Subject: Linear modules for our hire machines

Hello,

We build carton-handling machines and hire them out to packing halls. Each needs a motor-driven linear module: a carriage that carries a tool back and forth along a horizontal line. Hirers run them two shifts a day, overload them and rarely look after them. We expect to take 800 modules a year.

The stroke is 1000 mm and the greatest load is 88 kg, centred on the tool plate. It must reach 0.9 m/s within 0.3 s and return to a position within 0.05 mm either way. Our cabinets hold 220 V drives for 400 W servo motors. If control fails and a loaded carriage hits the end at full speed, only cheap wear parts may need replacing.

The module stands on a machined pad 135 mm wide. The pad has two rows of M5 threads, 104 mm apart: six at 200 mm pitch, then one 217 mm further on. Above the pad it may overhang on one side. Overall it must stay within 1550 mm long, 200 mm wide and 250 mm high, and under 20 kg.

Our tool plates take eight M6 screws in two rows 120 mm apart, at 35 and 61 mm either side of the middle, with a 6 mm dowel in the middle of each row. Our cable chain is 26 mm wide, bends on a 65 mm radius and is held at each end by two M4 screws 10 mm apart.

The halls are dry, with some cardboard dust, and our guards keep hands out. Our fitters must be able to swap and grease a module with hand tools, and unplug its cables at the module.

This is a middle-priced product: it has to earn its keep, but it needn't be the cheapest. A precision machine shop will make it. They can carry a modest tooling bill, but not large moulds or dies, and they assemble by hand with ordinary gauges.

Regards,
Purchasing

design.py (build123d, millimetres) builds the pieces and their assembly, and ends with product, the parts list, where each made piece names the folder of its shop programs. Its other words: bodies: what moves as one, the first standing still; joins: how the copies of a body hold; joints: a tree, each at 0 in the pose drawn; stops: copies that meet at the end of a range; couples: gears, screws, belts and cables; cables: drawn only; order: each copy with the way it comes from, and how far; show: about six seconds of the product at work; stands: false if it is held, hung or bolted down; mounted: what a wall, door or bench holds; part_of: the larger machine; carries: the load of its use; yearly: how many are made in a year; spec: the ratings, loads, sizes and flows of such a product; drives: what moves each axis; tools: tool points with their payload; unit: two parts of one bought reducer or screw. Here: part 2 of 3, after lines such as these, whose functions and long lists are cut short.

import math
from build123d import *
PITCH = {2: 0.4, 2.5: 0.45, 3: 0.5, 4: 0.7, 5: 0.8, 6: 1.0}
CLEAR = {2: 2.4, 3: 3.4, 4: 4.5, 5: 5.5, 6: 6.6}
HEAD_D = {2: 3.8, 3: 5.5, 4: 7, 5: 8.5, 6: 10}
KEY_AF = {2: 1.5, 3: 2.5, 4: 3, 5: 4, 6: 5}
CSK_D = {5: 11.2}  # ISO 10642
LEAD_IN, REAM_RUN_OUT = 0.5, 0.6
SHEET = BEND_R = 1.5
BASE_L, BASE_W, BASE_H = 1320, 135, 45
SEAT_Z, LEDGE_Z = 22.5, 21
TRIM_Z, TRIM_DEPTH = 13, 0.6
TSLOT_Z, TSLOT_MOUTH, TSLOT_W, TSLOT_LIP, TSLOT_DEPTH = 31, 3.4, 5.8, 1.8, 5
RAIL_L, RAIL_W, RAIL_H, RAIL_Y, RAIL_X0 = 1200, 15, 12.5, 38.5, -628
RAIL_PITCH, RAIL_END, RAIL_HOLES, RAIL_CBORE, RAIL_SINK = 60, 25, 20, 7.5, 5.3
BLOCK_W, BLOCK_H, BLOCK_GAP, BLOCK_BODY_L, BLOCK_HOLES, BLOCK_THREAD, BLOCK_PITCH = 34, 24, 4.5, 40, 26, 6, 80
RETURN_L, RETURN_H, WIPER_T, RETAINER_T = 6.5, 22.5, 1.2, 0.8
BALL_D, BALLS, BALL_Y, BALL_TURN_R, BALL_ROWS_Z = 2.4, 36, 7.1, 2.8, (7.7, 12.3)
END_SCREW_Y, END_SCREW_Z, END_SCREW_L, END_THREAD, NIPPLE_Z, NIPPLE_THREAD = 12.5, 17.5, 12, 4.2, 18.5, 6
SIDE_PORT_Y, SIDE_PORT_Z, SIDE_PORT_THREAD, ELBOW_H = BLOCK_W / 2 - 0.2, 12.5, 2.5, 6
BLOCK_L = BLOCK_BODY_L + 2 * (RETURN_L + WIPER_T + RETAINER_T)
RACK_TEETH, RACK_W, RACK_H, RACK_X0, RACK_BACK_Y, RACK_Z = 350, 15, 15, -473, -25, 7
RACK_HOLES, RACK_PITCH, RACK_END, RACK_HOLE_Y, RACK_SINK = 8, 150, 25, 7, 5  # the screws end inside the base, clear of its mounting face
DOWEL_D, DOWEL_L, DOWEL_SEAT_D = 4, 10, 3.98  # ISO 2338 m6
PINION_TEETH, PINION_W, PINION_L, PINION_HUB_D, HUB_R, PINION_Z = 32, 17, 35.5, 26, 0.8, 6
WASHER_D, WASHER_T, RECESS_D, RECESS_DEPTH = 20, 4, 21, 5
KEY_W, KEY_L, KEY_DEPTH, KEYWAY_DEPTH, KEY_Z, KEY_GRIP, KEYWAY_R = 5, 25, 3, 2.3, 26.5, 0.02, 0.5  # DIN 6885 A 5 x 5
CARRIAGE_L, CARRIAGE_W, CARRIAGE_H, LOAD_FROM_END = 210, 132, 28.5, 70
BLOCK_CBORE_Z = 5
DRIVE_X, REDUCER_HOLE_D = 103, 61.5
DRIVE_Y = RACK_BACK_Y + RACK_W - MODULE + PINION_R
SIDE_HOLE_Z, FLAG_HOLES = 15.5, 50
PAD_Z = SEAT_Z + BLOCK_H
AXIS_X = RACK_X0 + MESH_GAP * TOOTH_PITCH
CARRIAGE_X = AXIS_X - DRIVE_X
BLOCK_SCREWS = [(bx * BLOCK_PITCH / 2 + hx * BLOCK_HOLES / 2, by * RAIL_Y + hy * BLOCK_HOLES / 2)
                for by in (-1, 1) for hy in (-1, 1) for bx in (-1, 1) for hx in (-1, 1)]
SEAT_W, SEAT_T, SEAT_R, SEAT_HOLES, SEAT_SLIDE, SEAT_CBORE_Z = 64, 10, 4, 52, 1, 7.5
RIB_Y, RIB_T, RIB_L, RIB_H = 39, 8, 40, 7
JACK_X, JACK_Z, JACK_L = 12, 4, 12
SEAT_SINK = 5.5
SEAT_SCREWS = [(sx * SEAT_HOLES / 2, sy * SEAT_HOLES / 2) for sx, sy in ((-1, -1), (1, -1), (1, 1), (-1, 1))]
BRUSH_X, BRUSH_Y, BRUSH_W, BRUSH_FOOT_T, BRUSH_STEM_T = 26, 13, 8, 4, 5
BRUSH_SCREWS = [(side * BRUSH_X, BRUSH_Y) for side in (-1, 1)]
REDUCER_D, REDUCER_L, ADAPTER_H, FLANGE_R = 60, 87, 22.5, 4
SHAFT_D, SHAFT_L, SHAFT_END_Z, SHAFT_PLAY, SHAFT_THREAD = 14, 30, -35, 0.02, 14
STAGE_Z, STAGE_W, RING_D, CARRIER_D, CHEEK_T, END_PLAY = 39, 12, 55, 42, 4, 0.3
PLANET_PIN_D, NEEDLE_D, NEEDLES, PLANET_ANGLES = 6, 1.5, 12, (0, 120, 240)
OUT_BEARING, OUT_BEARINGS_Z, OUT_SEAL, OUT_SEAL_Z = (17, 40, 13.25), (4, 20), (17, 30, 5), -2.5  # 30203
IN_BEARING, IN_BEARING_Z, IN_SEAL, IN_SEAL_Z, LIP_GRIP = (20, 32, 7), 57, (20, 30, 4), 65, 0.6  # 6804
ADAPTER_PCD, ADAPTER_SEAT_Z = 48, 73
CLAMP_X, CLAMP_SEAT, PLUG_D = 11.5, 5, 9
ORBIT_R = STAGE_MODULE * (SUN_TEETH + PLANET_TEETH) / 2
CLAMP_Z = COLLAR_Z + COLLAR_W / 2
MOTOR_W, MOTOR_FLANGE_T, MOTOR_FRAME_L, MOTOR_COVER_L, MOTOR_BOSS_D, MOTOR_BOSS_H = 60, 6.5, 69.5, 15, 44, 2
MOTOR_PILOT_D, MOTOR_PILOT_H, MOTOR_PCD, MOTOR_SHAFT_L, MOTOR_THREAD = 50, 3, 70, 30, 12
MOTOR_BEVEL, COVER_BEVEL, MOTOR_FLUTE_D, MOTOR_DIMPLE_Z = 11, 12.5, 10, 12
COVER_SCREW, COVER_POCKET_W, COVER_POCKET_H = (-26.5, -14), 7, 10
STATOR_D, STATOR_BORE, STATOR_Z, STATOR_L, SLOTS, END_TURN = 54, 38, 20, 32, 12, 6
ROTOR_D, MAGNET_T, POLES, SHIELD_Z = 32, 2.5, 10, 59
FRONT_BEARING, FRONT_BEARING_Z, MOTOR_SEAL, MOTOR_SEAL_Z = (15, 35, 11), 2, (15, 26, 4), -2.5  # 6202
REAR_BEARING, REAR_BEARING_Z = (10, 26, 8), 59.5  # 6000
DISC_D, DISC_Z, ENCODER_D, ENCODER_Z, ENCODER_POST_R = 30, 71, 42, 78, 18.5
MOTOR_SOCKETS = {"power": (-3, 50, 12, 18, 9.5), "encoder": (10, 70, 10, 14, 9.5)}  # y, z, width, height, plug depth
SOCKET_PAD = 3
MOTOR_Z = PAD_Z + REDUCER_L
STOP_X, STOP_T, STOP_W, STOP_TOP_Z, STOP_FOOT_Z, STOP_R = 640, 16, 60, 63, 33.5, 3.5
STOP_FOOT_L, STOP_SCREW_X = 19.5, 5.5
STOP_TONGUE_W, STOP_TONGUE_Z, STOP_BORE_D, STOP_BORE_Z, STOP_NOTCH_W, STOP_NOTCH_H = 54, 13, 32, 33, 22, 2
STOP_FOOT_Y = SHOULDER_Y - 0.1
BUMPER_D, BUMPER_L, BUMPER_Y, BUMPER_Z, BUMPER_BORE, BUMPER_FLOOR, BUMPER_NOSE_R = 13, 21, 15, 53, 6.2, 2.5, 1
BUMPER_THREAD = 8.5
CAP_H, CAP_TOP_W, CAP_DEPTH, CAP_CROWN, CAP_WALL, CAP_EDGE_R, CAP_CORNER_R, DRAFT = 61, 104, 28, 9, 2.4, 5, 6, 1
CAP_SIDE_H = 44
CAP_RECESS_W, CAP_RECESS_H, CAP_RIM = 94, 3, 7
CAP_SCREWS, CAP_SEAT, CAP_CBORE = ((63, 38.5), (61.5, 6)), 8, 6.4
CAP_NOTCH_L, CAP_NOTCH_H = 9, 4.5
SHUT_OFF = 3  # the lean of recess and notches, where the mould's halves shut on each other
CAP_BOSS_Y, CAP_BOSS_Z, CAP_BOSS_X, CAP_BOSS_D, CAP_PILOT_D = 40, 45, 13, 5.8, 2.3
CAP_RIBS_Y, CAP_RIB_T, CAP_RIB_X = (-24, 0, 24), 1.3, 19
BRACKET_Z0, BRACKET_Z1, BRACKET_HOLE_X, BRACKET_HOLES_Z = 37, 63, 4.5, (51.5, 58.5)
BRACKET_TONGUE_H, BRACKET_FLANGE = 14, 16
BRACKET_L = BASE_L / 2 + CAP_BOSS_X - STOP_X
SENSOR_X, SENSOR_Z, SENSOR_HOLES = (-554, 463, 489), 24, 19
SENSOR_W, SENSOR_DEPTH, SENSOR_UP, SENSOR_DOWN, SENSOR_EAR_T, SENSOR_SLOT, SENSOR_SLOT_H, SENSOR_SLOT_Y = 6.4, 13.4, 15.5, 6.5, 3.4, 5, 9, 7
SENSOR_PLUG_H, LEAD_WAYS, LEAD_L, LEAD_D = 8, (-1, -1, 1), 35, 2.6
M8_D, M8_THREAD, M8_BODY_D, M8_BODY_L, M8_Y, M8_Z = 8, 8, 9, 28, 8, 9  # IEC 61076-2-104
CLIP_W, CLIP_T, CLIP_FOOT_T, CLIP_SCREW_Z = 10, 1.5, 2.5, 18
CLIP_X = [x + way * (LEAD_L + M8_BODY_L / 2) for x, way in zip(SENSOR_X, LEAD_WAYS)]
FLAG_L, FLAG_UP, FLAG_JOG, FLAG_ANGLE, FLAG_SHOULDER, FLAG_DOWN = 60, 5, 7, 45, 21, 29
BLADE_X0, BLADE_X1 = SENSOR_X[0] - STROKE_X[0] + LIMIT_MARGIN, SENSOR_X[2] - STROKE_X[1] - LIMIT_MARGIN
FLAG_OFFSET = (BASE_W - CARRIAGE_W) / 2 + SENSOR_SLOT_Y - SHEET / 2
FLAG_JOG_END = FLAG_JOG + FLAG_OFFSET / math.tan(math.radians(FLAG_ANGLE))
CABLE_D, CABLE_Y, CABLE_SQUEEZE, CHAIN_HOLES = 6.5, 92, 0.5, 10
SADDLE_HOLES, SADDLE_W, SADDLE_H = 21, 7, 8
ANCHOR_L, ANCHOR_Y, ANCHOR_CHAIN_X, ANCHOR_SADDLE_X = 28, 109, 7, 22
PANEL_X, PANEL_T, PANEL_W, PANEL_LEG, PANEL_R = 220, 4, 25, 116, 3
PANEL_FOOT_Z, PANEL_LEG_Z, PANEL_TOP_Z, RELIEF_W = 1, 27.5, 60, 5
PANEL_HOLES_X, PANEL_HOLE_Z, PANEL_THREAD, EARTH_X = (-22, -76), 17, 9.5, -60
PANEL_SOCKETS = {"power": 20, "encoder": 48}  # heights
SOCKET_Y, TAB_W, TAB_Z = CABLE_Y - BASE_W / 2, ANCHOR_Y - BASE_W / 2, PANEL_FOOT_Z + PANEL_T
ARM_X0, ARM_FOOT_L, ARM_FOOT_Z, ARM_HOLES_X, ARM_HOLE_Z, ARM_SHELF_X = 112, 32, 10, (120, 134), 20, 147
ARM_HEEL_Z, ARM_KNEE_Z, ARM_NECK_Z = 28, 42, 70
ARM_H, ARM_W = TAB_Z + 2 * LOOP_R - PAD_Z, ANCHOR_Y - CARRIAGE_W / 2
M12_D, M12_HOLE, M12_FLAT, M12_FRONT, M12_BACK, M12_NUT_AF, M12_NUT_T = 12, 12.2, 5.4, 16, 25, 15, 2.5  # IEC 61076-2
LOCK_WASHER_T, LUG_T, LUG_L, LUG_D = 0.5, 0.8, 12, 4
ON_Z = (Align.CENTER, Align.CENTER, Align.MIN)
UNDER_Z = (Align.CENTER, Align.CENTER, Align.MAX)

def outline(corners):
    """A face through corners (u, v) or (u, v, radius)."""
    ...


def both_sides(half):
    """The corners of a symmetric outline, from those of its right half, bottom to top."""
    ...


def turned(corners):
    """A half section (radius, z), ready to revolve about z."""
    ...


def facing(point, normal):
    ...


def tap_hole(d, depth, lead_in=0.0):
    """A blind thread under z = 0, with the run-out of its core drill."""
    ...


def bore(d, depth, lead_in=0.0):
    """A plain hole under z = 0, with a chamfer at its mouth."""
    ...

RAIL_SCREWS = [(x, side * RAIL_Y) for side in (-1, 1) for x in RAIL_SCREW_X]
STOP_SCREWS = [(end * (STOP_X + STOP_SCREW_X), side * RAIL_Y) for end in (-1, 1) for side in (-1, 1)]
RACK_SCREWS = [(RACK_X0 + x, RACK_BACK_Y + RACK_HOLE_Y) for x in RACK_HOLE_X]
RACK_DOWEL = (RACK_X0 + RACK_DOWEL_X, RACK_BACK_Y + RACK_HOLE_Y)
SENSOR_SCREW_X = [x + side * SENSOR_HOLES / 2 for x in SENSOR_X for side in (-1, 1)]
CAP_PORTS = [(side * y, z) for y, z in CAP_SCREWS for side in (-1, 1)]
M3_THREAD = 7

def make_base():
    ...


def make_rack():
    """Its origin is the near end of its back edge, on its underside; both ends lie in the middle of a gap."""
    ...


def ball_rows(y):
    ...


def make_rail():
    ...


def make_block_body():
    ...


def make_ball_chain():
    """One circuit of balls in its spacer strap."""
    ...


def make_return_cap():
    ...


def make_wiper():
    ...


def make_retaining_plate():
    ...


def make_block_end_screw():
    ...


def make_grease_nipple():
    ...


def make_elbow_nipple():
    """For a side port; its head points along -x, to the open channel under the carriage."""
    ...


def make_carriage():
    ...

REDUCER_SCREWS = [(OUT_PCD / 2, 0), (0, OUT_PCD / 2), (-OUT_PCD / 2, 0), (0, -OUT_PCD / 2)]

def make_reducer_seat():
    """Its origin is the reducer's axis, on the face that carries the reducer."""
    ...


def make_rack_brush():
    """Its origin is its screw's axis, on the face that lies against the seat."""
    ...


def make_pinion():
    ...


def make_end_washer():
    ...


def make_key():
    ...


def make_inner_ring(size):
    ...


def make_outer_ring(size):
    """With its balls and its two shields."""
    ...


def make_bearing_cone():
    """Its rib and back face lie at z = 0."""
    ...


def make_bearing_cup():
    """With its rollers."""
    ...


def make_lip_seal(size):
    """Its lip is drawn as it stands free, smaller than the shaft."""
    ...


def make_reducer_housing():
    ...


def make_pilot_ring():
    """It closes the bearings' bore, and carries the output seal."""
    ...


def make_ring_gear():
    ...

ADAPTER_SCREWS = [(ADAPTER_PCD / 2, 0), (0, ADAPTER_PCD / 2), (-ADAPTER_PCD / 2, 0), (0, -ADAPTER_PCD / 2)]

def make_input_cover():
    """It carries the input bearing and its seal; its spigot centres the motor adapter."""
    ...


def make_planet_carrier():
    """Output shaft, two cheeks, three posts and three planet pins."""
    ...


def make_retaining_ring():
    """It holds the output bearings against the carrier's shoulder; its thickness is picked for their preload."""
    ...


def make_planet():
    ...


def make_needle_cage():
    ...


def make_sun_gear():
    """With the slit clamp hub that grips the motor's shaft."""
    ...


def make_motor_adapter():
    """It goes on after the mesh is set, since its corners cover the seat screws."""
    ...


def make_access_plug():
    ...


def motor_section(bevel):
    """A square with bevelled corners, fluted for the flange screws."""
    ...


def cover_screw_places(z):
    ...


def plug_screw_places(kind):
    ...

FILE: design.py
def make_motor_frame():
    pilot, bearing, seal = (MOTOR_PILOT_D - SHAFT_PLAY) / 2, FRONT_BEARING[1] / 2, MOTOR_SEAL[1] / 2
    floor = FRONT_BEARING_Z + FRONT_BEARING[2]
    with BuildPart() as frame:
        with BuildSketch():
            RectangleRounded(MOTOR_W, MOTOR_W, FLANGE_R)
            with PolarLocations(MOTOR_PCD / 2, 4, start_angle=45):
                Circle(CLEAR[4] / 2, mode=Mode.SUBTRACT)
        extrude(amount=MOTOR_FLANGE_T)
        extrude(Plane.XY.offset(MOTOR_FLANGE_T) * motor_section(MOTOR_BEVEL), MOTOR_FRAME_L - MOTOR_FLANGE_T)
        Cylinder(pilot, MOTOR_PILOT_H, align=UNDER_Z)
        chamfer(frame.edges().sort_by(Axis.Z)[0], LEAD_IN)
        revolve(turned([(0, -MOTOR_PILOT_H), (seal, -MOTOR_PILOT_H), (seal, FRONT_BEARING_Z), (bearing, FRONT_BEARING_Z), (bearing, floor),
                        (STATOR_D / 2, floor), (STATOR_D / 2, MOTOR_FRAME_L), (0, MOTOR_FRAME_L)]), Axis.Z, mode=Mode.SUBTRACT)
        with Locations(facing((-MOTOR_W / 2, 0, MOTOR_DIMPLE_Z), (-1, 0, 0))):
            add(bore(4, 2), mode=Mode.SUBTRACT)
        with Locations(cover_screw_places(MOTOR_FRAME_L)):
            add(bore(3, 5), mode=Mode.SUBTRACT)
    return frame.part


def make_motor_socket(kind):
    """The keyed socket on the motor's back face; its origin is on that face."""
    y, z, width, height, _ = MOTOR_SOCKETS[kind]
    with BuildPart() as socket:
        with BuildSketch(Plane.YZ):
            RectangleRounded(width, height, 1.5)
            with Locations([(u - y, v - z) for u, v in plug_screw_places(kind)]):
                Circle(1, mode=Mode.SUBTRACT)
        extrude(amount=SOCKET_PAD)
        extrude(Plane.YZ.offset(SOCKET_PAD) * socket_nose(kind), 3)
    return socket.part


def socket_nose(kind, play=0.0):
    _, _, width, height, _ = MOTOR_SOCKETS[kind]
    u, v = width / 2 - 2 + play, height / 2 - 5 + play
    return outline([(-u, -v), (u, -v), (u, v - 1), (u - 1, v), (-u, v)])


def make_motor_plug(kind):
    y, z, width, height, depth = MOTOR_SOCKETS[kind]
    with BuildPart() as plug:
        with BuildSketch(Plane.YZ):
            RectangleRounded(width, height, 1.5)
            with Locations([(u - y, v - z) for u, v in plug_screw_places(kind)]):
                Circle(CLEAR[2] / 2, mode=Mode.SUBTRACT)
        extrude(amount=depth)
        extrude(Plane.YZ * socket_nose(kind, 0.1), 3.2, mode=Mode.SUBTRACT)
    return plug.part


def winding_slots():
    with BuildSketch() as slots:
        with PolarLocations(0, SLOTS):
            add(outline([(STATOR_BORE / 2 + 1, -3), (STATOR_D / 2 - 2.5, -4), (STATOR_D / 2 - 2.5, 4), (STATOR_BORE / 2 + 1, 3)]))
    return slots.sketch


def make_motor_stator():
    with BuildPart() as stator:
        with BuildSketch(Plane.XY.offset(STATOR_Z)):
            Circle(STATOR_D / 2)
            Circle(STATOR_BORE / 2, mode=Mode.SUBTRACT)
            add(winding_slots(), mode=Mode.SUBTRACT)
            with PolarLocations(STATOR_BORE / 2, SLOTS):
                Rectangle(4, 1, mode=Mode.SUBTRACT)
        extrude(amount=STATOR_L)
    return stator.part


def make_motor_winding():
    inner, outer, top = STATOR_BORE / 2 + 1, STATOR_D / 2 - 2, STATOR_Z + STATOR_L
    with BuildPart() as winding:
        extrude(Plane.XY.offset(STATOR_Z) * winding_slots(), STATOR_L)
        for face, crown in ((STATOR_Z, STATOR_Z - END_TURN), (top, top + END_TURN)):
            revolve(turned([(inner, face), (outer, face), (outer, crown, 2), (inner, crown, 2)]), Axis.Z)
    return winding.part


def make_motor_rotor():
    shaft, front, rear, core = (SHAFT_D - SHAFT_PLAY) / 2, FRONT_BEARING[0] / 2, REAR_BEARING[0] / 2, ROTOR_D / 2
    floor, top, rear_top = FRONT_BEARING_Z + FRONT_BEARING[2], STATOR_Z + STATOR_L, REAR_BEARING_Z + REAR_BEARING[2]
    with BuildPart() as rotor:
        revolve(turned([(0, -MOTOR_SHAFT_L), (shaft - LEAD_IN, -MOTOR_SHAFT_L), (shaft, LEAD_IN - MOTOR_SHAFT_L), (shaft, -MOTOR_PILOT_H),
                        (front, -MOTOR_PILOT_H), (front, floor), (front + 2, floor), (front + 2, STATOR_Z), (core, STATOR_Z), (core, top),
                        (rear + 2, top), (rear + 2, REAR_BEARING_Z), (rear, REAR_BEARING_Z), (rear, rear_top + 1), (rear - 1, rear_top + 1),
                        (rear - 1, DISC_Z + 4), (0, DISC_Z + 4)]), Axis.Z)
    return rotor.part


def make_rotor_magnets():
    with BuildPart() as magnets:
        with BuildSketch(Plane.XY.offset(STATOR_Z)):
            Circle(ROTOR_D / 2 + MAGNET_T)
            Circle(ROTOR_D / 2, mode=Mode.SUBTRACT)
            with PolarLocations(ROTOR_D / 2 + MAGNET_T, POLES):
                Rectangle(MAGNET_T, 1, mode=Mode.SUBTRACT)
        extrude(amount=STATOR_L)
    return magnets.part


def make_motor_end_shield():
    seat, top = REAR_BEARING[1] / 2, REAR_BEARING_Z + REAR_BEARING[2]
    rim = STATOR_D / 2
    with BuildPart() as shield:
        revolve(turned([(seat, SHIELD_Z), (seat + 4, SHIELD_Z), (seat + 4, top - 2), (rim - 3, top - 2), (rim - 3, SHIELD_Z), (rim, SHIELD_Z),
                        (rim, MOTOR_FRAME_L), (seat - 3, MOTOR_FRAME_L), (seat - 3, top), (seat, top)]), Axis.Z)
        with Locations((0, 0, MOTOR_FRAME_L)), PolarLocations(ENCODER_POST_R, 3):
            Cylinder(2, ENCODER_Z - MOTOR_FRAME_L, align=ON_Z)
    return shield.part


def make_encoder_disc():
    hole = REAR_BEARING[0] / 2 - 1
    with BuildPart() as disc:
        revolve(turned([(hole, DISC_Z), (hole + 3, DISC_Z), (hole + 3, DISC_Z + 3), (DISC_D / 2, DISC_Z + 3), (DISC_D / 2, DISC_Z + 4), (hole, DISC_Z + 4)]), Axis.Z)
    return disc.part


def make_encoder_board():
    """With the read head below, the controller and line driver above."""
    with BuildPart() as board:
        with Locations((0, 0, ENCODER_Z)):
            Cylinder(ENCODER_D / 2, 1.6, align=ON_Z)
            with Locations((-DISC_D / 2 + 3, 0, 0)):
                Box(5, 6, 2, align=UNDER_Z)
        with Locations((0, 0, ENCODER_Z + 1.6)):
            Box(9, 9, 1.4, align=ON_Z)
            with Locations((0, 12, 0), (0, -12, 0)):
                Box(5, 4, 1.5, align=ON_Z)
            with Locations((13, 5, 0)):
                Box(4, 10, 2.5, align=ON_Z)
    return board.part


def make_encoder_cover():
    top = MOTOR_FRAME_L + MOTOR_COVER_L
    with BuildPart() as cover:
        extrude(Plane.XY.offset(MOTOR_FRAME_L) * motor_section(COVER_BEVEL), MOTOR_COVER_L)
        revolve(turned([(0, top), (MOTOR_BOSS_D / 2, top), (MOTOR_BOSS_D / 2 - MOTOR_BOSS_H, top + MOTOR_BOSS_H, 3), (0, top + MOTOR_BOSS_H)]), Axis.Z)
        with Locations((0, 0, MOTOR_FRAME_L)):
            Cylinder(ENCODER_D / 2 + 2, MOTOR_COVER_L - 2, align=ON_Z, mode=Mode.SUBTRACT)
        with BuildSketch(Plane.XY.offset(top)), Locations(cover_screw_places(0)), Locations((-COVER_POCKET_W / 2, 0)):
            SlotCenterToCenter(COVER_POCKET_W, COVER_POCKET_W - 1)
        extrude(amount=-COVER_POCKET_H, mode=Mode.SUBTRACT)
        with Locations(cover_screw_places(top)):
            add(bore(3, MOTOR_COVER_L), mode=Mode.SUBTRACT)
    return cover.part


# ---------------------------------------------------------------- stops and end caps

def stop_outline():
    side, tongue, notch = STOP_W / 2, STOP_TONGUE_W / 2, STOP_NOTCH_W / 2
    return outline(both_sides([(tongue, STOP_TONGUE_Z, 5), (tongue, SEAT_Z, STOP_R), (STOP_FOOT_Y, SEAT_Z, 0.5), (STOP_FOOT_Y, STOP_FOOT_Z, 0.5),
                               (side, STOP_FOOT_Z, STOP_R), (side, STOP_TOP_Z, 0.5), (notch, STOP_TOP_Z, 0.5),
                               (notch - STOP_NOTCH_H, STOP_TOP_Z - STOP_NOTCH_H, STOP_R)]))


def make_stop_block():
    """Its origin lies under the face that carries the bumpers, level with the base's underside."""
    with BuildPart() as stop:
        extrude(Plane.YZ * stop_outline(), STOP_FOOT_L)
        with Locations((STOP_T, 0, STOP_FOOT_Z + STOP_R)):
            Box(STOP_FOOT_L, BASE_W, STOP_TOP_Z, align=(Align.MIN, Align.CENTER, Align.MIN), mode=Mode.SUBTRACT)
        with Locations(facing((0, 0, STOP_BORE_Z), (-1, 0, 0))):
            add(bore(STOP_BORE_D, STOP_FOOT_L), mode=Mode.SUBTRACT)
        with Locations([facing((0, side * BUMPER_Y, BUMPER_Z), (-1, 0, 0)) for side in (-1, 1)]):
            add(tap_hole(3, BUMPER_THREAD), mode=Mode.SUBTRACT)
        with Locations([(STOP_SCREW_X, side * RAIL_Y, STOP_FOOT_Z) for side in (-1, 1)]):
            add(bore(CLEAR[6], STOP_FOOT_Z - SEAT_Z), mode=Mode.SUBTRACT)
        with Locations([facing((BRACKET_HOLE_X, side * STOP_W / 2, z), (0, side, 0)) for side in (-1, 1) for z in BRACKET_HOLES_Z]):
            add(tap_hole(3, M3_THREAD + 0.5), mode=Mode.SUBTRACT)
    return stop.part


def bumper_section():
    """Outside and counterbore are both drafted from the parting at the nose."""
    slope = math.tan(math.radians(DRAFT))
    rim, well, hole = BUMPER_D / 2, BUMPER_BORE / 2, CLEAR[3] / 2
    return [(hole, 0), (rim - BUMPER_L * slope, 0), (rim, BUMPER_L, BUMPER_NOSE_R), (well + (BUMPER_L - BUMPER_FLOOR) * slope, BUMPER_L, 0.5),
            (well, BUMPER_FLOOR), (hole + BUMPER_FLOOR * slope, BUMPER_FLOOR)]


def make_bumper():
    with BuildPart() as bumper:
        revolve(turned(bumper_section()), Axis.Z)
    return bumper.part


def crown(depth):
    """All that lies before the cap's crowned end, whose middle is at depth."""
    radius = ((BASE_W / 2) ** 2 + CAP_CROWN ** 2) / (2 * CAP_CROWN) - (CAP_DEPTH - depth)
    with BuildPart() as before:
        with Locations((depth - radius, 0, -CAP_H)):
            Cylinder(radius, 3 * CAP_H, rotation=(0, 0, 180), align=ON_Z)
    return before.part


def cap_envelope(inset=0.0):
    """The cap's drafted outer body, or that body shrunk by inset."""
    side = BASE_W / 2
    with BuildPart() as body:
        with BuildSketch(Plane.YZ):
            add(outline(both_sides([(side, 0, CAP_CORNER_R), (side, CAP_SIDE_H, 2 * CAP_CORNER_R), (CAP_TOP_W / 2, CAP_H, CAP_CORNER_R)])))
            if inset:
                offset(amount=-inset)
        extrude(amount=CAP_DEPTH + 1, taper=DRAFT)
        add(crown(CAP_DEPTH - inset), mode=Mode.INTERSECT)
        fillet(body.faces().sort_by(Axis.X)[-1].edges(), CAP_EDGE_R - inset)
    return body.part


def drafted(sketch, start, length, taper):
    """A section of the cap drawn out along x from start."""
    return Solid.extrude_taper((Plane.YZ.offset(start) * sketch).face(), (length, 0, 0), taper)


def screw_well(y, z, d, breaks_out):
    """A well round a cap screw; it may run out through the side wall."""
    with BuildSketch() as well:
        with Locations((y + math.copysign(d * breaks_out, y), z)):
            SlotCenterToCenter(2 * d, d) if breaks_out else Circle(d / 2)
    return well.sketch


def cap_outer_cuts():
    """What the cavity forms: screw wells, screw holes and the trim line."""
    cuts = []
    for y, z in CAP_PORTS:
        cuts.append(drafted(screw_well(y, z, CAP_CBORE, z > TSLOT_Z), CAP_SEAT, CAP_DEPTH, -DRAFT / 2))
        cuts.append(drafted(screw_well(y, z, CLEAR[3], False), 0, CAP_SEAT, -DRAFT / 2))
    band = drafted(outline(both_sides([(BASE_W, TRIM_Z - TRIM_DEPTH), (BASE_W, TRIM_Z + TRIM_DEPTH)])), 0, CAP_DEPTH + 1, -DRAFT / 2)
    return cuts + [band - cap_envelope(TRIM_DEPTH / 2)]


def cap_room():
    """The hollow of the cap, less its screw towers, bosses and ribs."""
    side, ceiling, tower = BASE_W / 2 - CAP_WALL, CAP_H - CAP_RECESS_H - CAP_WALL, CAP_CBORE / 2 + CAP_WALL - 0.4
    (upper_y, upper_z), (lower_y, lower_z) = CAP_SCREWS
    half = [(lower_y - tower, CAP_WALL, 1), (lower_y - tower, lower_z + tower, tower), (side, lower_z + tower, 1),
            (side, upper_z - tower, 1), (upper_y - tower, upper_z - tower, tower - 1), (upper_y - tower, upper_z + tower, tower - 1),
            (side, upper_z + tower), (side, CAP_H), (CAP_RECESS_W / 2 + CAP_WALL, CAP_H), (CAP_RECESS_W / 2 + CAP_WALL, ceiling, 2)]
    with BuildPart() as room:
        add(drafted(outline(both_sides(half)), 0, CAP_DEPTH, DRAFT / 2))
        add(cap_envelope(CAP_WALL), mode=Mode.INTERSECT)
        for y in CAP_RIBS_Y:
            rib = outline([(y + u * (CAP_RIB_T / 2 - 0.1), v) for u, v in ((-1, 0), (1, 0), (1, CAP_H), (-1, CAP_H))])
            add(drafted(rib, CAP_RIB_X, CAP_DEPTH - CAP_RIB_X, -DRAFT), mode=Mode.SUBTRACT)
        for y in (-CAP_BOSS_Y, CAP_BOSS_Y):
            boss = drafted(screw_well(y, CAP_BOSS_Z, CAP_BOSS_D, False), CAP_BOSS_X, CAP_DEPTH, -DRAFT / 2)
            add(boss - drafted(screw_well(y, CAP_BOSS_Z, CAP_PILOT_D, False), CAP_BOSS_X, CAP_DEPTH, DRAFT / 2), mode=Mode.SUBTRACT)
    return room.part


def cap_tongues():
    """What the core forms on the outside: a shallow recess on top, and the notches that open the ends of the T-slots. Each stands proud of the cap as a wedge."""
    with BuildPart() as tongues:
        for x in (0, CAP_DEPTH):
            lean, rise = (x * math.tan(math.radians(angle)) for angle in (SHUT_OFF, DRAFT / 2))
            side = CAP_RECESS_W / 2 - lean
            with BuildSketch(Plane.YZ.offset(x)):
                add(outline(both_sides([(side, CAP_H - CAP_RECESS_H + rise, 1), (side, CAP_H + CAP_RECESS_H - lean)])))
        loft(ruled=True)
        add(crown(CAP_DEPTH - CAP_RIM), mode=Mode.INTERSECT)
        for side in (-1, 1):
            notch = outline([(side * BASE_W / 2 + u * 4, TSLOT_Z - 1 + v * CAP_NOTCH_H / 2) for u, v in ((-1, -1), (1, -1), (1, 1), (-1, 1))])
            add(drafted(notch, 0, CAP_NOTCH_L, SHUT_OFF))
    return tongues.solids()


def make_end_cap():
    with BuildPart() as cap:
        add(cap_envelope())
        add(cap_room(), mode=Mode.SUBTRACT)
        add(cap_tongues(), mode=Mode.SUBTRACT)
        add(cap_outer_cuts(), mode=Mode.SUBTRACT)
    return cap.part


def angle_section(leg, flange, t=SHEET):
    """Sheet bent through 90 degrees on a radius of its thickness, with its outer corner at the origin: the leg runs along -u, the flange along +v."""
    return outline([(-leg, 0), (0, 0, 2 * t), (0, flange), (-t, flange), (-t, t, t), (-leg, t)])


def bracket_side():
    """The cap bracket seen from the side (x, z); x = 0 is the stop block's front."""
    low, high = CAP_BOSS_Z - BRACKET_TONGUE_H / 2, CAP_BOSS_Z + BRACKET_TONGUE_H / 2
    return [(0, BRACKET_Z0, 1.5), (STOP_T, BRACKET_Z0), (STOP_T + low - BRACKET_Z0, low), (BRACKET_L, low),
            (BRACKET_L, high), (STOP_T, high, 1.5), (STOP_T, BRACKET_Z1, 1.5), (0, BRACKET_Z1, 1.5)]


def make_cap_bracket(hand):
    """Its leg lies on y = 0, the side of the stop block; hand 1 has its flange toward +y."""
    with BuildPart() as bracket:
        extrude(Pos(BRACKET_L, 0, 0) * angle_section(BRACKET_L, BRACKET_FLANGE), BRACKET_Z1)
        extrude(Plane.XZ * outline(bracket_side()), BRACKET_FLANGE, both=True, mode=Mode.INTERSECT)
        with Locations([facing((BRACKET_HOLE_X, SHEET, z), (0, 1, 0)) for z in BRACKET_HOLES_Z]):
            add(bore(CLEAR[3], SHEET), mode=Mode.SUBTRACT)
        with Locations(facing((BRACKET_L, CAP_BOSS_Y - STOP_W / 2, CAP_BOSS_Z), (1, 0, 0))):
            add(bore(CLEAR[3], SHEET), mode=Mode.SUBTRACT)
        if hand < 0:
            mirror(about=Plane.XZ, mode=Mode.REPLACE)
    return bracket.part


# ---------------------------------------------------------------- sensors and cable hardware

def make_sensor():
    """Its origin lies on the wall, midway between its screws."""
    with BuildPart() as sensor:
        with BuildSketch(Plane.XZ):
            SlotCenterToCenter(SENSOR_HOLES, SENSOR_W)
            with GridLocations(SENSOR_HOLES, 0, 2, 1):
                Circle(1.6, mode=Mode.SUBTRACT)
        extrude(amount=-SENSOR_EAR_T)
        near, far, floor = SENSOR_SLOT_Y - SENSOR_SLOT / 2, SENSOR_SLOT_Y + SENSOR_SLOT / 2, SENSOR_UP - SENSOR_SLOT_H
        fork = outline([(0, -SENSOR_DOWN), (SENSOR_DEPTH, -SENSOR_DOWN), (SENSOR_DEPTH, SENSOR_UP, 1), (far, SENSOR_UP, 0.5), (far, floor),
                        (near, floor), (near, SENSOR_UP, 0.5), (0, SENSOR_UP, 1)])
        extrude(Plane.YZ * fork, SENSOR_W / 2, both=True)
    return sensor.part


def make_sensor_plug():
    with BuildPart() as plug:
        with Locations((0, SENSOR_DEPTH / 2, -SENSOR_DOWN)):
            Box(SENSOR_W - 0.4, SENSOR_DEPTH - 0.4, SENSOR_PLUG_H, align=UNDER_Z)
        chamfer(plug.edges().filter_by(Axis.Z).sort_by(Axis.Y)[-1], 1)
    return plug.part


def flag_face():
    """The flag seen from the side (x, z); z = 0 is the line of its screws."""
    return [(BLADE_X1, -FLAG_DOWN, 1.5), (BLADE_X1, -FLAG_SHOULDER, 1.5), *both_sides([(FLAG_L / 2, -FLAG_SHOULDER, 1.5), (FLAG_L / 2, FLAG_UP, 2)]),
            (BLADE_X0, -FLAG_SHOULDER, 1.5), (BLADE_X0, -FLAG_DOWN, 1.5)]


def make_sensor_flag():
    outer, inner, mitre = BEND_R + SHEET, BEND_R, SHEET * math.tan(math.radians(FLAG_ANGLE / 2))
    with BuildPart() as flag:
        section = outline([(0, FLAG_UP), (0, -FLAG_JOG, outer), (FLAG_OFFSET, -FLAG_JOG_END, inner), (FLAG_OFFSET, -FLAG_DOWN), (FLAG_OFFSET + SHEET, -FLAG_DOWN),
                           (FLAG_OFFSET + SHEET, mitre - FLAG_JOG_END, outer), (SHEET, mitre - FLAG_JOG, inner), (SHEET, FLAG_UP)])
        extrude(Plane.YZ * section, FLAG_L / 2, both=True)
        extrude(Plane.XZ * outline(flag_face()), FLAG_L, both=True, mode=Mode.INTERSECT)
        with Locations([facing((side * FLAG_HOLES / 2, SHEET, 0), (0, 1, 0)) for side in (-1, 1)]):
            add(bore(CLEAR[3], SHEET), mode=Mode.SUBTRACT)
    return flag.part


def make_sensor_socket():
    """A male M8 connector along z, moulded onto its sensor's lead; its origin is the middle of its body."""
    top = M8_BODY_L / 2 + M8_THREAD
    with BuildPart() as socket:
        revolve(turned([(0, -M8_BODY_L / 2), (M8_BODY_D / 2, -M8_BODY_L / 2, 2), (M8_BODY_D / 2, M8_BODY_L / 2), (M8_D / 2, M8_BODY_L / 2), (M8_D / 2, top), (0, top)]), Axis.Z)
        with Locations((0, 0, top)):
            add(bore(5.6, 6, 0.3), mode=Mode.SUBTRACT)
        with Locations((0, 0, top - 6)), PolarLocations(1.7, 3, angular_range=270):
            Cylinder(0.5, 5, align=ON_Z)
    return socket.part


def make_socket_clip():
    """A P clip; its origin lies on the wall, level with its ring."""
    hole_z = CLIP_SCREW_Z - M8_Z
    with BuildPart() as clip:
        with BuildSketch(Plane.YZ):
            Rectangle(CLIP_FOOT_T, hole_z + CLIP_W / 2, align=(Align.MIN, Align.MIN))
            with Locations((M8_Y, 0)):
                Circle(M8_BODY_D / 2 + CLIP_T)
                Circle(M8_BODY_D / 2, mode=Mode.SUBTRACT)
        extrude(amount=CLIP_W / 2, both=True)
        with Locations(facing((0, CLIP_FOOT_T, hole_z), (0, 1, 0))):
            add(bore(CLEAR[3], CLIP_FOOT_T), mode=Mode.SUBTRACT)
    return clip.part


SADDLE_SCREWS_Y = [CABLE_Y + side * SADDLE_HOLES / 2 for side in (-1, 1)]


def anchor_threads(x, y):
    """(x, y, d) of the threads for the chain's end and the saddle, on a shelf that starts at x, for a piece whose origin lies at y."""
    return ([(x + ANCHOR_CHAIN_X, CABLE_Y + side * CHAIN_HOLES / 2 - y, 4) for side in (-1, 1)]
            + [(x + ANCHOR_SADDLE_X, screw_y - y, 3) for screw_y in SADDLE_SCREWS_Y])


def arm_side(top=ARM_H):
    """The cable arm seen from the side (x, z), up to top."""
    end = ARM_SHELF_X + ANCHOR_L
    return [(ARM_X0, ARM_FOOT_Z, PANEL_R), (ARM_X0 + ARM_FOOT_L, ARM_FOOT_Z, PANEL_R), (end, ARM_KNEE_Z, PANEL_R), (end, top),
            (ARM_SHELF_X, top), (ARM_SHELF_X, ARM_NECK_Z, PANEL_R), (ARM_X0, ARM_HEEL_Z, PANEL_R)]


def make_cable_arm():
    """Its leg lies on y = 0, the side of the carriage; its shelf stands two bend radii over the socket bracket's tab."""
    with BuildPart() as arm:
        corner = Plane(origin=(ARM_X0, 0, ARM_H), x_dir=(0, 0, 1), z_dir=(-1, 0, 0))
        extrude(corner * angle_section(ARM_H, ARM_W, PANEL_T), ARM_SHELF_X + ANCHOR_L - ARM_X0, dir=(1, 0, 0))
        extrude(Plane.XZ * outline(arm_side()), ARM_W, both=True, mode=Mode.INTERSECT)
        fillet(arm.edges().filter_by(Axis.Z).group_by(Axis.Y)[-1], PANEL_R)
        with Locations([facing((x, PANEL_T, ARM_HOLE_Z), (0, 1, 0)) for x in ARM_HOLES_X]):
            add(bore(CLEAR[4], PANEL_T), mode=Mode.SUBTRACT)
        for x, y, d in anchor_threads(ARM_SHELF_X, CARRIAGE_W / 2):
            add(Pos(x, y, ARM_H) * bore(d, PANEL_T), mode=Mode.SUBTRACT)
    return arm.part


def make_cable_saddle():
    """Its groove is lower than the cables are thick, so that it grips them."""
    with BuildPart() as saddle:
        with BuildSketch():
            SlotCenterToCenter(SADDLE_HOLES, SADDLE_W, rotation=90)
            with GridLocations(0, SADDLE_HOLES, 1, 2):
                Circle(CLEAR[3] / 2, mode=Mode.SUBTRACT)
        extrude(amount=SADDLE_H)
        with BuildSketch(Plane.YZ):
            RectangleRounded(2 * CABLE_D + CABLE_SQUEEZE, 2 * (CABLE_D - CABLE_SQUEEZE), 2)
        extrude(amount=SADDLE_W, both=True, mode=Mode.SUBTRACT)
    return saddle.part


def socket_hole(d, flat):
    """The keyed panel cut-out of an M12 socket."""
    with BuildSketch() as hole:
        Circle(d / 2)
        with Locations((0, flat)):
            Rectangle(d, d, align=(Align.CENTER, Align.MIN), mode=Mode.SUBTRACT)
    return hole.sketch


def panel_face():
    """The socket bracket's panel (y, z), from its foot at the wall round to its top there; the sensor flag passes between it and the wall."""
    inner, outer = SOCKET_Y - PANEL_W / 2, SOCKET_Y + PANEL_W / 2
    return [(0, PANEL_FOOT_Z), (outer, PANEL_FOOT_Z, PANEL_R), (outer, PANEL_TOP_Z, PANEL_R), (inner, PANEL_TOP_Z, PANEL_R),
            (inner, PANEL_LEG_Z, PANEL_R), (0, PANEL_LEG_Z)]


def tab_relief():
    """The notch (x, z) in the bracket's leg that frees the bend of its tab."""
    x, top = ANCHOR_L - PANEL_LEG, PANEL_FOOT_Z + 3 * PANEL_T
    return [(x, top, 2), (x + RELIEF_W, top, 2), (x + RELIEF_W, PANEL_FOOT_Z)]


def make_socket_bracket():
    """Its origin is its outer corner on the wall, level with the base's underside; its tab carries the cables' fixed end."""
    root, bend_top = ANCHOR_L - PANEL_LEG, PANEL_FOOT_Z + 2 * PANEL_T
    with BuildPart() as bracket:
        extrude(angle_section(PANEL_LEG, SOCKET_Y + PANEL_W / 2, PANEL_T), PANEL_TOP_Z)
        extrude(Plane.YZ * outline(panel_face()), PANEL_LEG, both=True, mode=Mode.INTERSECT)
        extrude(Plane.XZ * outline([(-PANEL_LEG, PANEL_FOOT_Z), (-PANEL_LEG, bend_top), (root, bend_top), *tab_relief()]), PANEL_T, both=True, mode=Mode.SUBTRACT)
        corner = Plane(origin=(root, 0, PANEL_FOOT_Z), x_dir=(0, 0, -1), z_dir=(1, 0, 0))
        extrude(corner * angle_section(3 * PANEL_T, TAB_W, PANEL_T), ANCHOR_L, dir=(-1, 0, 0))
        fillet(bracket.edges().filter_by(Axis.Z).group_by(Axis.Y)[-1], PANEL_R)
        with BuildSketch(Plane.YZ), Locations([(SOCKET_Y, z) for z in PANEL_SOCKETS.values()]):
            add(socket_hole(M12_HOLE, M12_FLAT + 0.1))
        extrude(amount=-PANEL_T, mode=Mode.SUBTRACT)
        with Locations([facing((x, PANEL_T, PANEL_HOLE_Z), (0, 1, 0)) for x in (*PANEL_HOLES_X, EARTH_X)]):
            add(bore(CLEAR[4], PANEL_T), mode=Mode.SUBTRACT)
        for x, y, d in anchor_threads(-PANEL_LEG, BASE_W / 2):
            add(Pos(x, y, TAB_Z) * bore(d, PANEL_T), mode=Mode.SUBTRACT)
    return bracket.part

def make_lock_washer():
    with BuildPart() as washer:
        with BuildSketch():
            Circle(4)
            Circle(2.15, mode=Mode.SUBTRACT)
            with PolarLocations(4, 8):
                Rectangle(1.6, 1, mode=Mode.SUBTRACT)
        extrude(amount=LOCK_WASHER_T)
    return washer.part


def make_earth_lug():
    """A ring terminal; its barrel points along +x."""
    with BuildPart() as lug:
        with BuildSketch():
            Circle(4)
            Rectangle(LUG_L, LUG_D / 2, align=(Align.MIN, Align.CENTER))
            Circle(2.15, mode=Mode.SUBTRACT)
        extrude(amount=LUG_T)
        with BuildSketch(Plane.YZ.offset(LUG_L)), Locations((0, LUG_D / 2)):
            Circle(LUG_D / 2)
        extrude(amount=-LUG_L / 2)
        with Locations(facing((LUG_L, 0, LUG_D / 2), (1, 0, 0))):
            add(bore(LEAD_D, LUG_L / 3), mode=Mode.SUBTRACT)
    return lug.part


def make_socket(pins, pin_d):
    """A male M12 bulkhead connector along z; its collar bears at z = 0, and its back is moulded shut round its cable."""
    with BuildPart() as socket:
        extrude(socket_hole(M12_D, M12_FLAT), M12_FRONT)
        revolve(turned([(0, 0), (0, -M12_BACK), (7, -M12_BACK, 0.5), (7, -3), (8, -3), (8, 0)]), Axis.Z)
        with Locations((0, 0, M12_FRONT)):
            add(bore(8.6, 8, 0.3), mode=Mode.SUBTRACT)
        with Locations((0, 0, M12_FRONT - 8)):
            with PolarLocations(2.7, pins, start_angle=90 + 180 / pins):
                Cylinder(pin_d / 2, 6, align=ON_Z)
            with Locations((0, 4.1, 0)):
                Box(1.2, 1, 7, align=ON_Z)
    return socket.part


def make_socket_nut():
    with BuildPart() as nut:
        with BuildSketch():
            RegularPolygon(M12_NUT_AF / 2, 6, major_radius=False, rotation=30)
            Circle(M12_D / 2, mode=Mode.SUBTRACT)
        extrude(amount=M12_NUT_T)
    return nut.part


# ---------------------------------------------------------------- standard parts

def hex_socket(af, top, depth):
    with BuildPart() as socket:
        with BuildSketch(Plane.XY.offset(top)):
            RegularPolygon(af / 2, 6, major_radius=False)
        extrude(amount=-depth)
    return socket.part


def make_cap_screw(d, length):
    r, head, tip, edge = d / 2, HEAD_D[d] / 2, 0.12 * d, 0.09 * d
    with BuildPart() as screw:
        revolve(turned([(0, -length), (r - tip, -length), (r, tip - length), (r, 0), (head, 0), (head, d - edge), (head - edge, d), (0, d)]), Axis.Z)
        add(hex_socket(KEY_AF[d], d, 0.55 * d), mode=Mode.SUBTRACT)
    return screw.part


def make_countersunk_screw(d, length):
    with BuildPart() as screw:
        revolve(turned([(0, -length), (d / 2 - 0.5, -length), (d / 2, 0.5 - length), (d / 2, (d - CSK_D[d]) / 2), (CSK_D[d] / 2, 0), (0, 0)]), Axis.Z)
        add(hex_socket(KEY_AF[d - 1], 0, 0.44 * d), mode=Mode.SUBTRACT)
    return screw.part


def make_button_screw(d, length):
    head, crown = 0.95 * d, 0.55 * d
    with BuildPart() as screw:
        revolve(turned([(0, -length), (d / 2 - 0.4, -length), (d / 2, 0.4 - length), (d / 2, 0), (head, 0), (head, 0.25), (0.6 * head, crown, 1), (0, crown)]), Axis.Z)
        add(hex_socket(2 * d / 3, crown, 0.35 * d), mode=Mode.SUBTRACT)
    return screw.part


def make_set_screw(d, length):
    with BuildPart() as screw:
        revolve(turned([(0, -length), (d / 2 - 0.5, -length), (d / 2, 0.5 - length), (d / 2, 0), (0, 0)]), Axis.Z)
        add(hex_socket(d / 2, 0, d / 2 + 0.5), mode=Mode.SUBTRACT)
    return screw.part


def make_tapping_screw(d, length):
    with BuildPart() as screw:
        revolve(turned([(0, -length), (0.3, -length), (d / 2, 0.8 * d - length), (d / 2, 0), (2.75, 0), (2.75, 2.4, 1.2), (0, 2.4)]), Axis.Z)
        with Locations((0, 0, 2.4)), PolarLocations(0, 2, angular_range=180):
            Box(3, 0.7, 1.4, align=UNDER_Z, mode=Mode.SUBTRACT)
    return screw.part


MOTOR_WASHER_T = 0.8


def make_washer():
    with BuildPart() as washer:
        Cylinder(4.5, MOTOR_WASHER_T, align=ON_Z)
        Hole(2.15)
    return washer.part


def make_dowel():
    with BuildPart() as dowel:
        Cylinder(DOWEL_D / 2, DOWEL_L, align=ON_Z)
        chamfer(dowel.edges().filter_by(GeomType.CIRCLE), 0.4)
    return dowel.part


# ---------------------------------------------------------------- assembly

if __name__ == "__main__":
    DOWN, FAR, AHEAD, BACK = (0, 0, -1), (0, 1, 0), (1, 0, 0), (-1, 0, 0)
    on_carriage = Pos(CARRIAGE_X, 0, PAD_Z)
    on_reducer = Pos(AXIS_X, DRIVE_Y, PAD_Z)
    on_motor = Pos(AXIS_X, DRIVE_Y, MOTOR_Z)
    on_ledge = on_carriage * Pos(0, CARRIAGE_W / 2, SIDE_HOLE_Z)
    on_arm = on_carriage * Pos(0, CARRIAGE_W / 2, 0)
    on_panel = Pos(PANEL_X, BASE_W / 2, 0)
    on_saddles = [on_carriage * Pos(ARM_SHELF_X + ANCHOR_SADDLE_X, 0, ARM_H), Pos(PANEL_X - PANEL_LEG + ANCHOR_SADDLE_X, 0, TAB_Z)]
    on_earth = on_panel * Location(Plane((EARTH_X, PANEL_T, PANEL_HOLE_Z), AHEAD, FAR))
    on_sensors = [Pos(x, BASE_W / 2, SENSOR_Z) for x in SENSOR_X]
    on_clips = [Pos(x, BASE_W / 2, M8_Z) for x in CLIP_X]
    on_sockets = {kind: on_panel * Location(Plane.YZ) * Pos(SOCKET_Y, z, -PANEL_T) for kind, z in PANEL_SOCKETS.items()}
    on_bearings = [on_reducer * Pos(0, 0, OUT_BEARINGS_Z[0]), on_reducer * facing((0, 0, OUT_BEARINGS_Z[1] + OUT_BEARING[2]), DOWN)]
    ends = [Rot(0, 0, 180), Rot(0, 0, 0)]
    stops = [end * Pos(STOP_X, 0, 0) for end in ends]
    caps = [end * Pos(BASE_L / 2, 0, 0) for end in ends]
    blocks = [Pos(CARRIAGE_X + i * BLOCK_PITCH / 2, j * RAIL_Y, SEAT_Z) for i in (1, -1) for j in (-1, 1)]
    block_ends = [block * end * Pos(BLOCK_BODY_L / 2, 0, 0) for block in blocks for end in ends]
    planets = [on_reducer * Rot(0, 0, a) * Pos(ORBIT_R, 0, STAGE_Z) for a in PLANET_ANGLES]
    corners = [on_motor * Rot(0, 0, 45 + 90 * k) * Pos(MOTOR_PCD / 2, 0, MOTOR_FLANGE_T) for k in range(4)]
    sockets = {kind: on_motor * Pos(MOTOR_W / 2, y, z) for kind, (y, z, *_) in MOTOR_SOCKETS.items()}
    plug_screws = {kind: [on_motor * facing((MOTOR_W / 2 + SOCKET_PAD + MOTOR_SOCKETS[kind][4], y, z), AHEAD) for y, z in plug_screw_places(kind)] for kind in MOTOR_SOCKETS}
    end_pack = RETURN_L + WIPER_T + RETAINER_T

    rail, block_body, ball_chain, return_cap = make_rail(), make_block_body(), make_ball_chain(), make_return_cap()
    wiper, retaining_plate, end_screw, nipple = make_wiper(), make_retaining_plate(), make_block_end_screw(), make_grease_nipple()
    planet, needle_cage, out_inner, out_outer = make_planet(), make_needle_cage(), make_bearing_cone(), make_bearing_cup()
    stop_block, bumper, end_cap, left_bracket, right_bracket = make_stop_block(), make_bumper(), make_end_cap(), make_cap_bracket(1), make_cap_bracket(-1)
    sensor, sensor_plug, saddle, socket_nut = make_sensor(), make_sensor_plug(), make_cable_saddle(), make_socket_nut()
    elbow, port_plug, bumper_screw = make_elbow_nipple(), make_set_screw(3, NIPPLE_THREAD), make_button_screw(3, 10)
    sensor_socket, socket_clip = make_sensor_socket(), make_socket_clip()
    washer, set_screw, tapping_screw, rack_brush = make_washer(), make_set_screw(4, JACK_L), make_tapping_screw(2.9, 9.5), make_rack_brush()
    m2x12, m3x8, m3x10, m3x12, m3x14, m3x20, m4x10, m4x12, m4x14, m4x16, m5x12, m6x25 = (make_cap_screw(*size) for size in (
        (2, 12), (3, 8), (3, 10), (3, 12), (3, 14), (3, 20), (4, 10), (4, 12), (4, 14), (4, 16), (5, 12), (6, 25)))

    assembly = Compound(children=[
        Location() * make_base(),  # Base-1
        Pos(*RACK_DOWEL, RACK_Z - DOWEL_L / 2) * make_dowel(),  # Rack dowel-1
        Pos(RACK_X0, RACK_BACK_Y, RACK_Z) * make_rack(),  # Rack-1
        *[Pos(x, y, RACK_Z + RACK_H - RACK_SINK) * m4x16 for x, y in RACK_SCREWS],  # Rack screw
        *[Pos(RAIL_X0, side * RAIL_Y, SEAT_Z) * rail for side in (-1, 1)],  # Rail
        *[Pos(x, y, SEAT_Z + RAIL_H - RAIL_SINK) * m4x14 for x, y in RAIL_SCREWS],  # Rail screw
        *[block * block_body for block in blocks],  # Block body
        *[block * Pos(0, y, z) * ball_chain for block in blocks for y, z in ball_rows(BALL_Y + BALL_TURN_R)],  # Ball chain
        *[end * return_cap for end in block_ends],  # Return cap
        *[end * Pos(RETURN_L, 0, 0) * wiper for end in block_ends],  # Wiper
        *[end * Pos(RETURN_L + WIPER_T, 0, 0) * retaining_plate for end in block_ends],  # Retaining plate
        *[end * facing((end_pack, side * END_SCREW_Y, END_SCREW_Z), AHEAD) * end_screw for end in block_ends for side in (-1, 1)],  # Block end screw
        *[block * facing((-BLOCK_L / 2, 0, NIPPLE_Z), BACK) * nipple for block in blocks[2:]],  # Grease nipple
        *[block * Location(Plane((-(BLOCK_BODY_L + RETURN_L) / 2, side * SIDE_PORT_Y, SIDE_PORT_Z), AHEAD, (0, side, 0))) * elbow for block, side in zip(blocks, (1, -1))],  # Elbow nipple
        *[end * facing((end_pack, 0, NIPPLE_Z), AHEAD) * port_plug for end in block_ends[1::2] + block_ends[:4:2]],  # Port plug
        on_carriage * make_carriage(),  # Carriage-1
        *[on_carriage * Pos(x, y, BLOCK_CBORE_Z) * m4x10 for x, y in BLOCK_SCREWS],  # Block screw
        on_reducer * make_reducer_seat(),  # Reducer seat-1
        *[on_reducer * Pos(x, y, SEAT_CBORE_Z) * m4x16 for x, y in SEAT_SCREWS],  # Seat screw
        *[on_reducer * facing((side * JACK_X, RIB_Y + RIB_T + JACK_L, JACK_Z), FAR) * set_screw for side in (-1, 1)],  # Mesh screw
        on_carriage * facing((DRIVE_X, CARRIAGE_W / 2, JACK_Z), FAR) * m3x20,  # Draw screw-1
        on_reducer * make_reducer_housing(),  # Reducer housing-1
        on_reducer * make_pilot_ring(),  # Pilot ring-1
        on_reducer * make_input_cover(),  # Input cover-1
        on_reducer * make_ring_gear(),  # Ring gear-1
        on_reducer * make_motor_adapter(),  # Motor adapter-1
        *[on_reducer * Pos(x, y, ADAPTER_SEAT_Z) * m4x16 for x, y in ADAPTER_SCREWS],  # Adapter screw
        on_reducer * make_planet_carrier(),  # Planet carrier-1
        *[place * planet for place in planets],  # Planet
        *[place * needle_cage for place in planets],  # Needle cage
        on_reducer * make_sun_gear(),  # Sun gear-1
        *[place * out_inner for place in on_bearings],  # Output bearing inner ring
        *[place * out_outer for place in on_bearings],  # Output bearing outer ring
        on_reducer * Pos(0, 0, OUT_BEARINGS_Z[0]) * make_retaining_ring(),  # Retaining ring-1
        on_reducer * Pos(0, 0, IN_BEARING_Z) * make_inner_ring(IN_BEARING),  # Input bearing inner ring-1
        on_reducer * Pos(0, 0, IN_BEARING_Z) * make_outer_ring(IN_BEARING),  # Input bearing outer ring-1
        on_reducer * Pos(0, 0, OUT_SEAL_Z) * make_lip_seal(OUT_SEAL),  # Output seal-1
        on_reducer * facing((0, 0, IN_SEAL_Z + IN_SEAL[2]), DOWN) * make_lip_seal(IN_SEAL),  # Input seal-1
        on_reducer * facing((CLAMP_X, CLAMP_SEAT, CLAMP_Z), FAR) * m4x14,  # Clamp screw-1
        on_reducer * facing((CLAMP_X, MOTOR_W / 2, CLAMP_Z), FAR) * make_access_plug(),  # Access plug-1
        *[on_reducer * facing((x, y, SEAT_SINK - SEAT_T), DOWN) * m5x12 for x, y in REDUCER_SCREWS],  # Reducer screw
        Pos(AXIS_X + SHAFT_D / 2 - KEY_DEPTH, DRIVE_Y, KEY_Z) * make_key(),  # Key-1
        Pos(AXIS_X, DRIVE_Y, PINION_Z) * make_pinion(),  # Pinion-1
        Pos(AXIS_X, DRIVE_Y, PINION_Z + RECESS_DEPTH - WASHER_T) * make_end_washer(),  # End washer-1
        facing((AXIS_X, DRIVE_Y, PINION_Z + RECESS_DEPTH - WASHER_T), DOWN) * make_countersunk_screw(5, 16),  # Pinion screw-1
        *[on_reducer * Pos(x, y, -SEAT_T) * rack_brush for x, y in BRUSH_SCREWS],  # Rack brush
        *[on_reducer * facing((x, y, -SEAT_T - BRUSH_FOOT_T), DOWN) * m3x10 for x, y in BRUSH_SCREWS],  # Brush screw
        on_motor * make_motor_frame(),  # Motor frame-1
        on_motor * make_motor_stator(),  # Motor stator-1
        on_motor * make_motor_winding(),  # Motor winding-1
        on_motor * make_motor_rotor(),  # Motor rotor-1
        on_motor * make_rotor_magnets(),  # Rotor magnets-1
        on_motor * make_motor_end_shield(),  # Motor end shield-1
        on_motor * Pos(0, 0, FRONT_BEARING_Z) * make_inner_ring(FRONT_BEARING),  # Front bearing inner ring-1
        on_motor * Pos(0, 0, FRONT_BEARING_Z) * make_outer_ring(FRONT_BEARING),  # Front bearing outer ring-1
        on_motor * Pos(0, 0, REAR_BEARING_Z) * make_inner_ring(REAR_BEARING),  # Rear bearing inner ring-1
        on_motor * Pos(0, 0, REAR_BEARING_Z) * make_outer_ring(REAR_BEARING),  # Rear bearing outer ring-1
        on_motor * Pos(0, 0, MOTOR_SEAL_Z) * make_lip_seal(MOTOR_SEAL),  # Motor seal-1
        on_motor * make_encoder_disc(),  # Encoder disc-1
        on_motor * make_encoder_board(),  # Encoder board-1
        on_motor * make_encoder_cover(),  # Encoder cover-1
        *[on_motor * place * m3x10 for place in cover_screw_places(MOTOR_FRAME_L + MOTOR_COVER_L - COVER_POCKET_H)],  # Cover screw
        sockets["power"] * make_motor_socket("power"),  # Motor power socket-1
        sockets["encoder"] * make_motor_socket("encoder"),  # Motor encoder socket-1
        sockets["power"] * Pos(SOCKET_PAD, 0, 0) * make_motor_plug("power"),  # Power plug-1
        sockets["encoder"] * Pos(SOCKET_PAD, 0, 0) * make_motor_plug("encoder"),  # Encoder plug-1
        *[place * m2x12 for place in plug_screws["power"]],  # Power plug screw
        *[place * m2x12 for place in plug_screws["encoder"]],  # Encoder plug screw
        *[corner * washer for corner in corners],  # Motor washer
        *[corner * Pos(0, 0, MOTOR_WASHER_T) * m4x16 for corner in corners],  # Motor screw
        *[stop * stop_block for stop in stops],  # Stop block
        *[Pos(x, y, STOP_FOOT_Z) * m6x25 for x, y in STOP_SCREWS],  # Stop screw
        *[stop * facing((0, side * BUMPER_Y, BUMPER_Z), BACK) * bumper for stop in stops for side in (-1, 1)],  # Bumper
        *[stop * facing((-BUMPER_FLOOR, side * BUMPER_Y, BUMPER_Z), BACK) * bumper_screw for stop in stops for side in (-1, 1)],  # Bumper screw
        *[stop * Pos(0, STOP_W / 2, 0) * left_bracket for stop in stops],  # Left cap bracket
        *[stop * Pos(0, -STOP_W / 2, 0) * right_bracket for stop in stops],  # Right cap bracket
        *[stop * facing((BRACKET_HOLE_X, side * (STOP_W / 2 + SHEET), z), (0, side, 0)) * m3x8 for stop in stops for side in (1, -1) for z in BRACKET_HOLES_Z],  # Bracket screw
        *[cap * end_cap for cap in caps],  # End cap
        *[cap * facing((CAP_SEAT, y, z), AHEAD) * m3x14 for cap in caps for y, z in CAP_PORTS],  # Cap screw
        *[cap * facing((CAP_BOSS_X - SHEET, side * CAP_BOSS_Y, CAP_BOSS_Z), BACK) * tapping_screw for cap in caps for side in (-1, 1)],  # Cap boss screw
        *[place * sensor for place in on_sensors],  # Sensor
        *[place * sensor_plug for place in on_sensors],  # Sensor plug
        *[facing((x, BASE_W / 2 + SENSOR_EAR_T, SENSOR_Z), FAR) * m3x20 for x in SENSOR_SCREW_X],  # Sensor screw
        *[place * facing((0, M8_Y, 0), (way, 0, 0)) * sensor_socket for place, way in zip(on_clips, LEAD_WAYS)],  # Sensor socket
        *[place * socket_clip for place in on_clips],  # Socket clip
        *[facing((x, BASE_W / 2 + CLIP_FOOT_T, CLIP_SCREW_Z), FAR) * m3x8 for x in CLIP_X],  # Clip screw
        on_ledge * make_sensor_flag(),  # Sensor flag-1
        *[on_ledge * facing((side * FLAG_HOLES / 2, SHEET, 0), FAR) * m3x8 for side in (-1, 1)],  # Flag screw
        on_arm * make_cable_arm(),  # Cable arm-1
        *[on_arm * facing((x, PANEL_T, ARM_HOLE_Z), FAR) * m4x14 for x in ARM_HOLES_X],  # Arm screw
        on_panel * make_socket_bracket(),  # Socket bracket-1
        *[on_panel * facing((x, PANEL_T, PANEL_HOLE_Z), FAR) * m4x12 for x in PANEL_HOLES_X],  # Panel screw
        *[place * Pos(0, CABLE_Y, 0) * saddle for place in on_saddles],  # Cable saddle
        *[place * Pos(0, y, SADDLE_H) * m3x12 for place in on_saddles for y in SADDLE_SCREWS_Y],  # Saddle screw
        on_sockets["power"] * make_socket(4, 1.5),  # Power socket-1
        on_sockets["encoder"] * make_socket(8, 0.8),  # Encoder socket-1
        *[place * Pos(0, 0, PANEL_T) * socket_nut for place in on_sockets.values()],  # Socket nut
        on_earth * make_lock_washer(),  # Earth washer-1
        on_earth * Pos(0, 0, LOCK_WASHER_T) * make_earth_lug(),  # Earth lug-1
        on_earth * Pos(0, 0, LOCK_WASHER_T + LUG_T) * m4x12,  # Earth screw-1
    ])


# ---------------------------------------------------------------- product

def copies(name, last, first=1):
    return [f"{name}-{k}" for k in range(first, last + 1)]


def made(folder, material, finish):
    return {"folder": folder, "material": material, "finish": finish}


def part_of(unit, material, finish, grams, **more):
    return {"bought": unit, "material": material, "finish": finish, "grams": grams, **more}


def thread(d, start, end, pitch=None, male=False):
    return {"male": male, "d": d, "pitch": pitch or PITCH[d], "from": list(start), "to": list(end)}


def put(names, way=None, travel=40):
    return {"put": names, "from": list(way), "travel": travel} if way else {"put": names}


BLOCK = "ball guide block size 15, low build, light preload, 4 x M4 on 26 x 26"
REDUCER = "planetary reducer frame 60, 5:1, 3 arcmin, 25 N m, output on tapered roller bearings, 1500 N radial, for a 14 mm motor shaft"
MOTOR = "AC servo motor 400 W 220 V 2.8 A 3000 rpm 1.27 N m, high inertia, 60 flange, absolute encoder"
SENSOR = "slotted photo sensor, T type, 5 to 24 V DC, NPN 100 mA, with plug and lead"
STEEL, ALUMINIUM, BLACK = "bearing steel 100Cr6", "aluminium 6061-T6", "#303032 paint"
BOLT_R = MOTOR_PCD / 2 * math.cos(math.radians(45))
M12_THREAD = [thread(M12_D, (0, 0, 0), (0, 0, M12_FRONT), 1, male=True)]


def block_parts(k):
    """Blocks 1 and 2 lie deep under the carriage, and are greased through a side port."""
    fittings = [f"Elbow nipple-{k}", f"Port plug-{k + 4}"] if k <= 2 else [f"Grease nipple-{k - 2}"]
    return ([f"Block body-{k}", f"Port plug-{k}", *fittings] + copies("Ball chain", 4 * k, 4 * k - 3) + copies("Block end screw", 4 * k, 4 * k - 3)
            + [name for piece in ("Return cap", "Wiper", "Retaining plate") for name in copies(piece, 2 * k, 2 * k - 1)])


def end_steps(k, inward):
    """One end of the base; inward is the way its bumpers point along x."""
    return [{"group": f"stop {k}", "steps": [
                put([f"Stop block-{k}"]),
                put(copies("Bumper", 2 * k, 2 * k - 1), (inward, 0, 0)),
                put(copies("Bumper screw", 2 * k, 2 * k - 1), (inward, 0, 0))]},
            put([f"@stop {k}"], (0, 0, 1), 60),
            put(copies("Stop screw", 2 * k, 2 * k - 1), (0, 0, 1), 60),
            put([f"Left cap bracket-{k}", f"Right cap bracket-{k}"], (0, 0, 1)),
            put(copies("Bracket screw", 4 * k - 2, 4 * k - 3), (0, -inward, 0)),
            put(copies("Bracket screw", 4 * k, 4 * k - 1), (0, inward, 0)),
            put([f"End cap-{k}"], (-inward, 0, 0)),
            put(copies("Cap screw", 4 * k, 4 * k - 3), (-inward, 0, 0)),
            put(copies("Cap boss screw", 2 * k, 2 * k - 1), (inward, 0, 0), 60)]
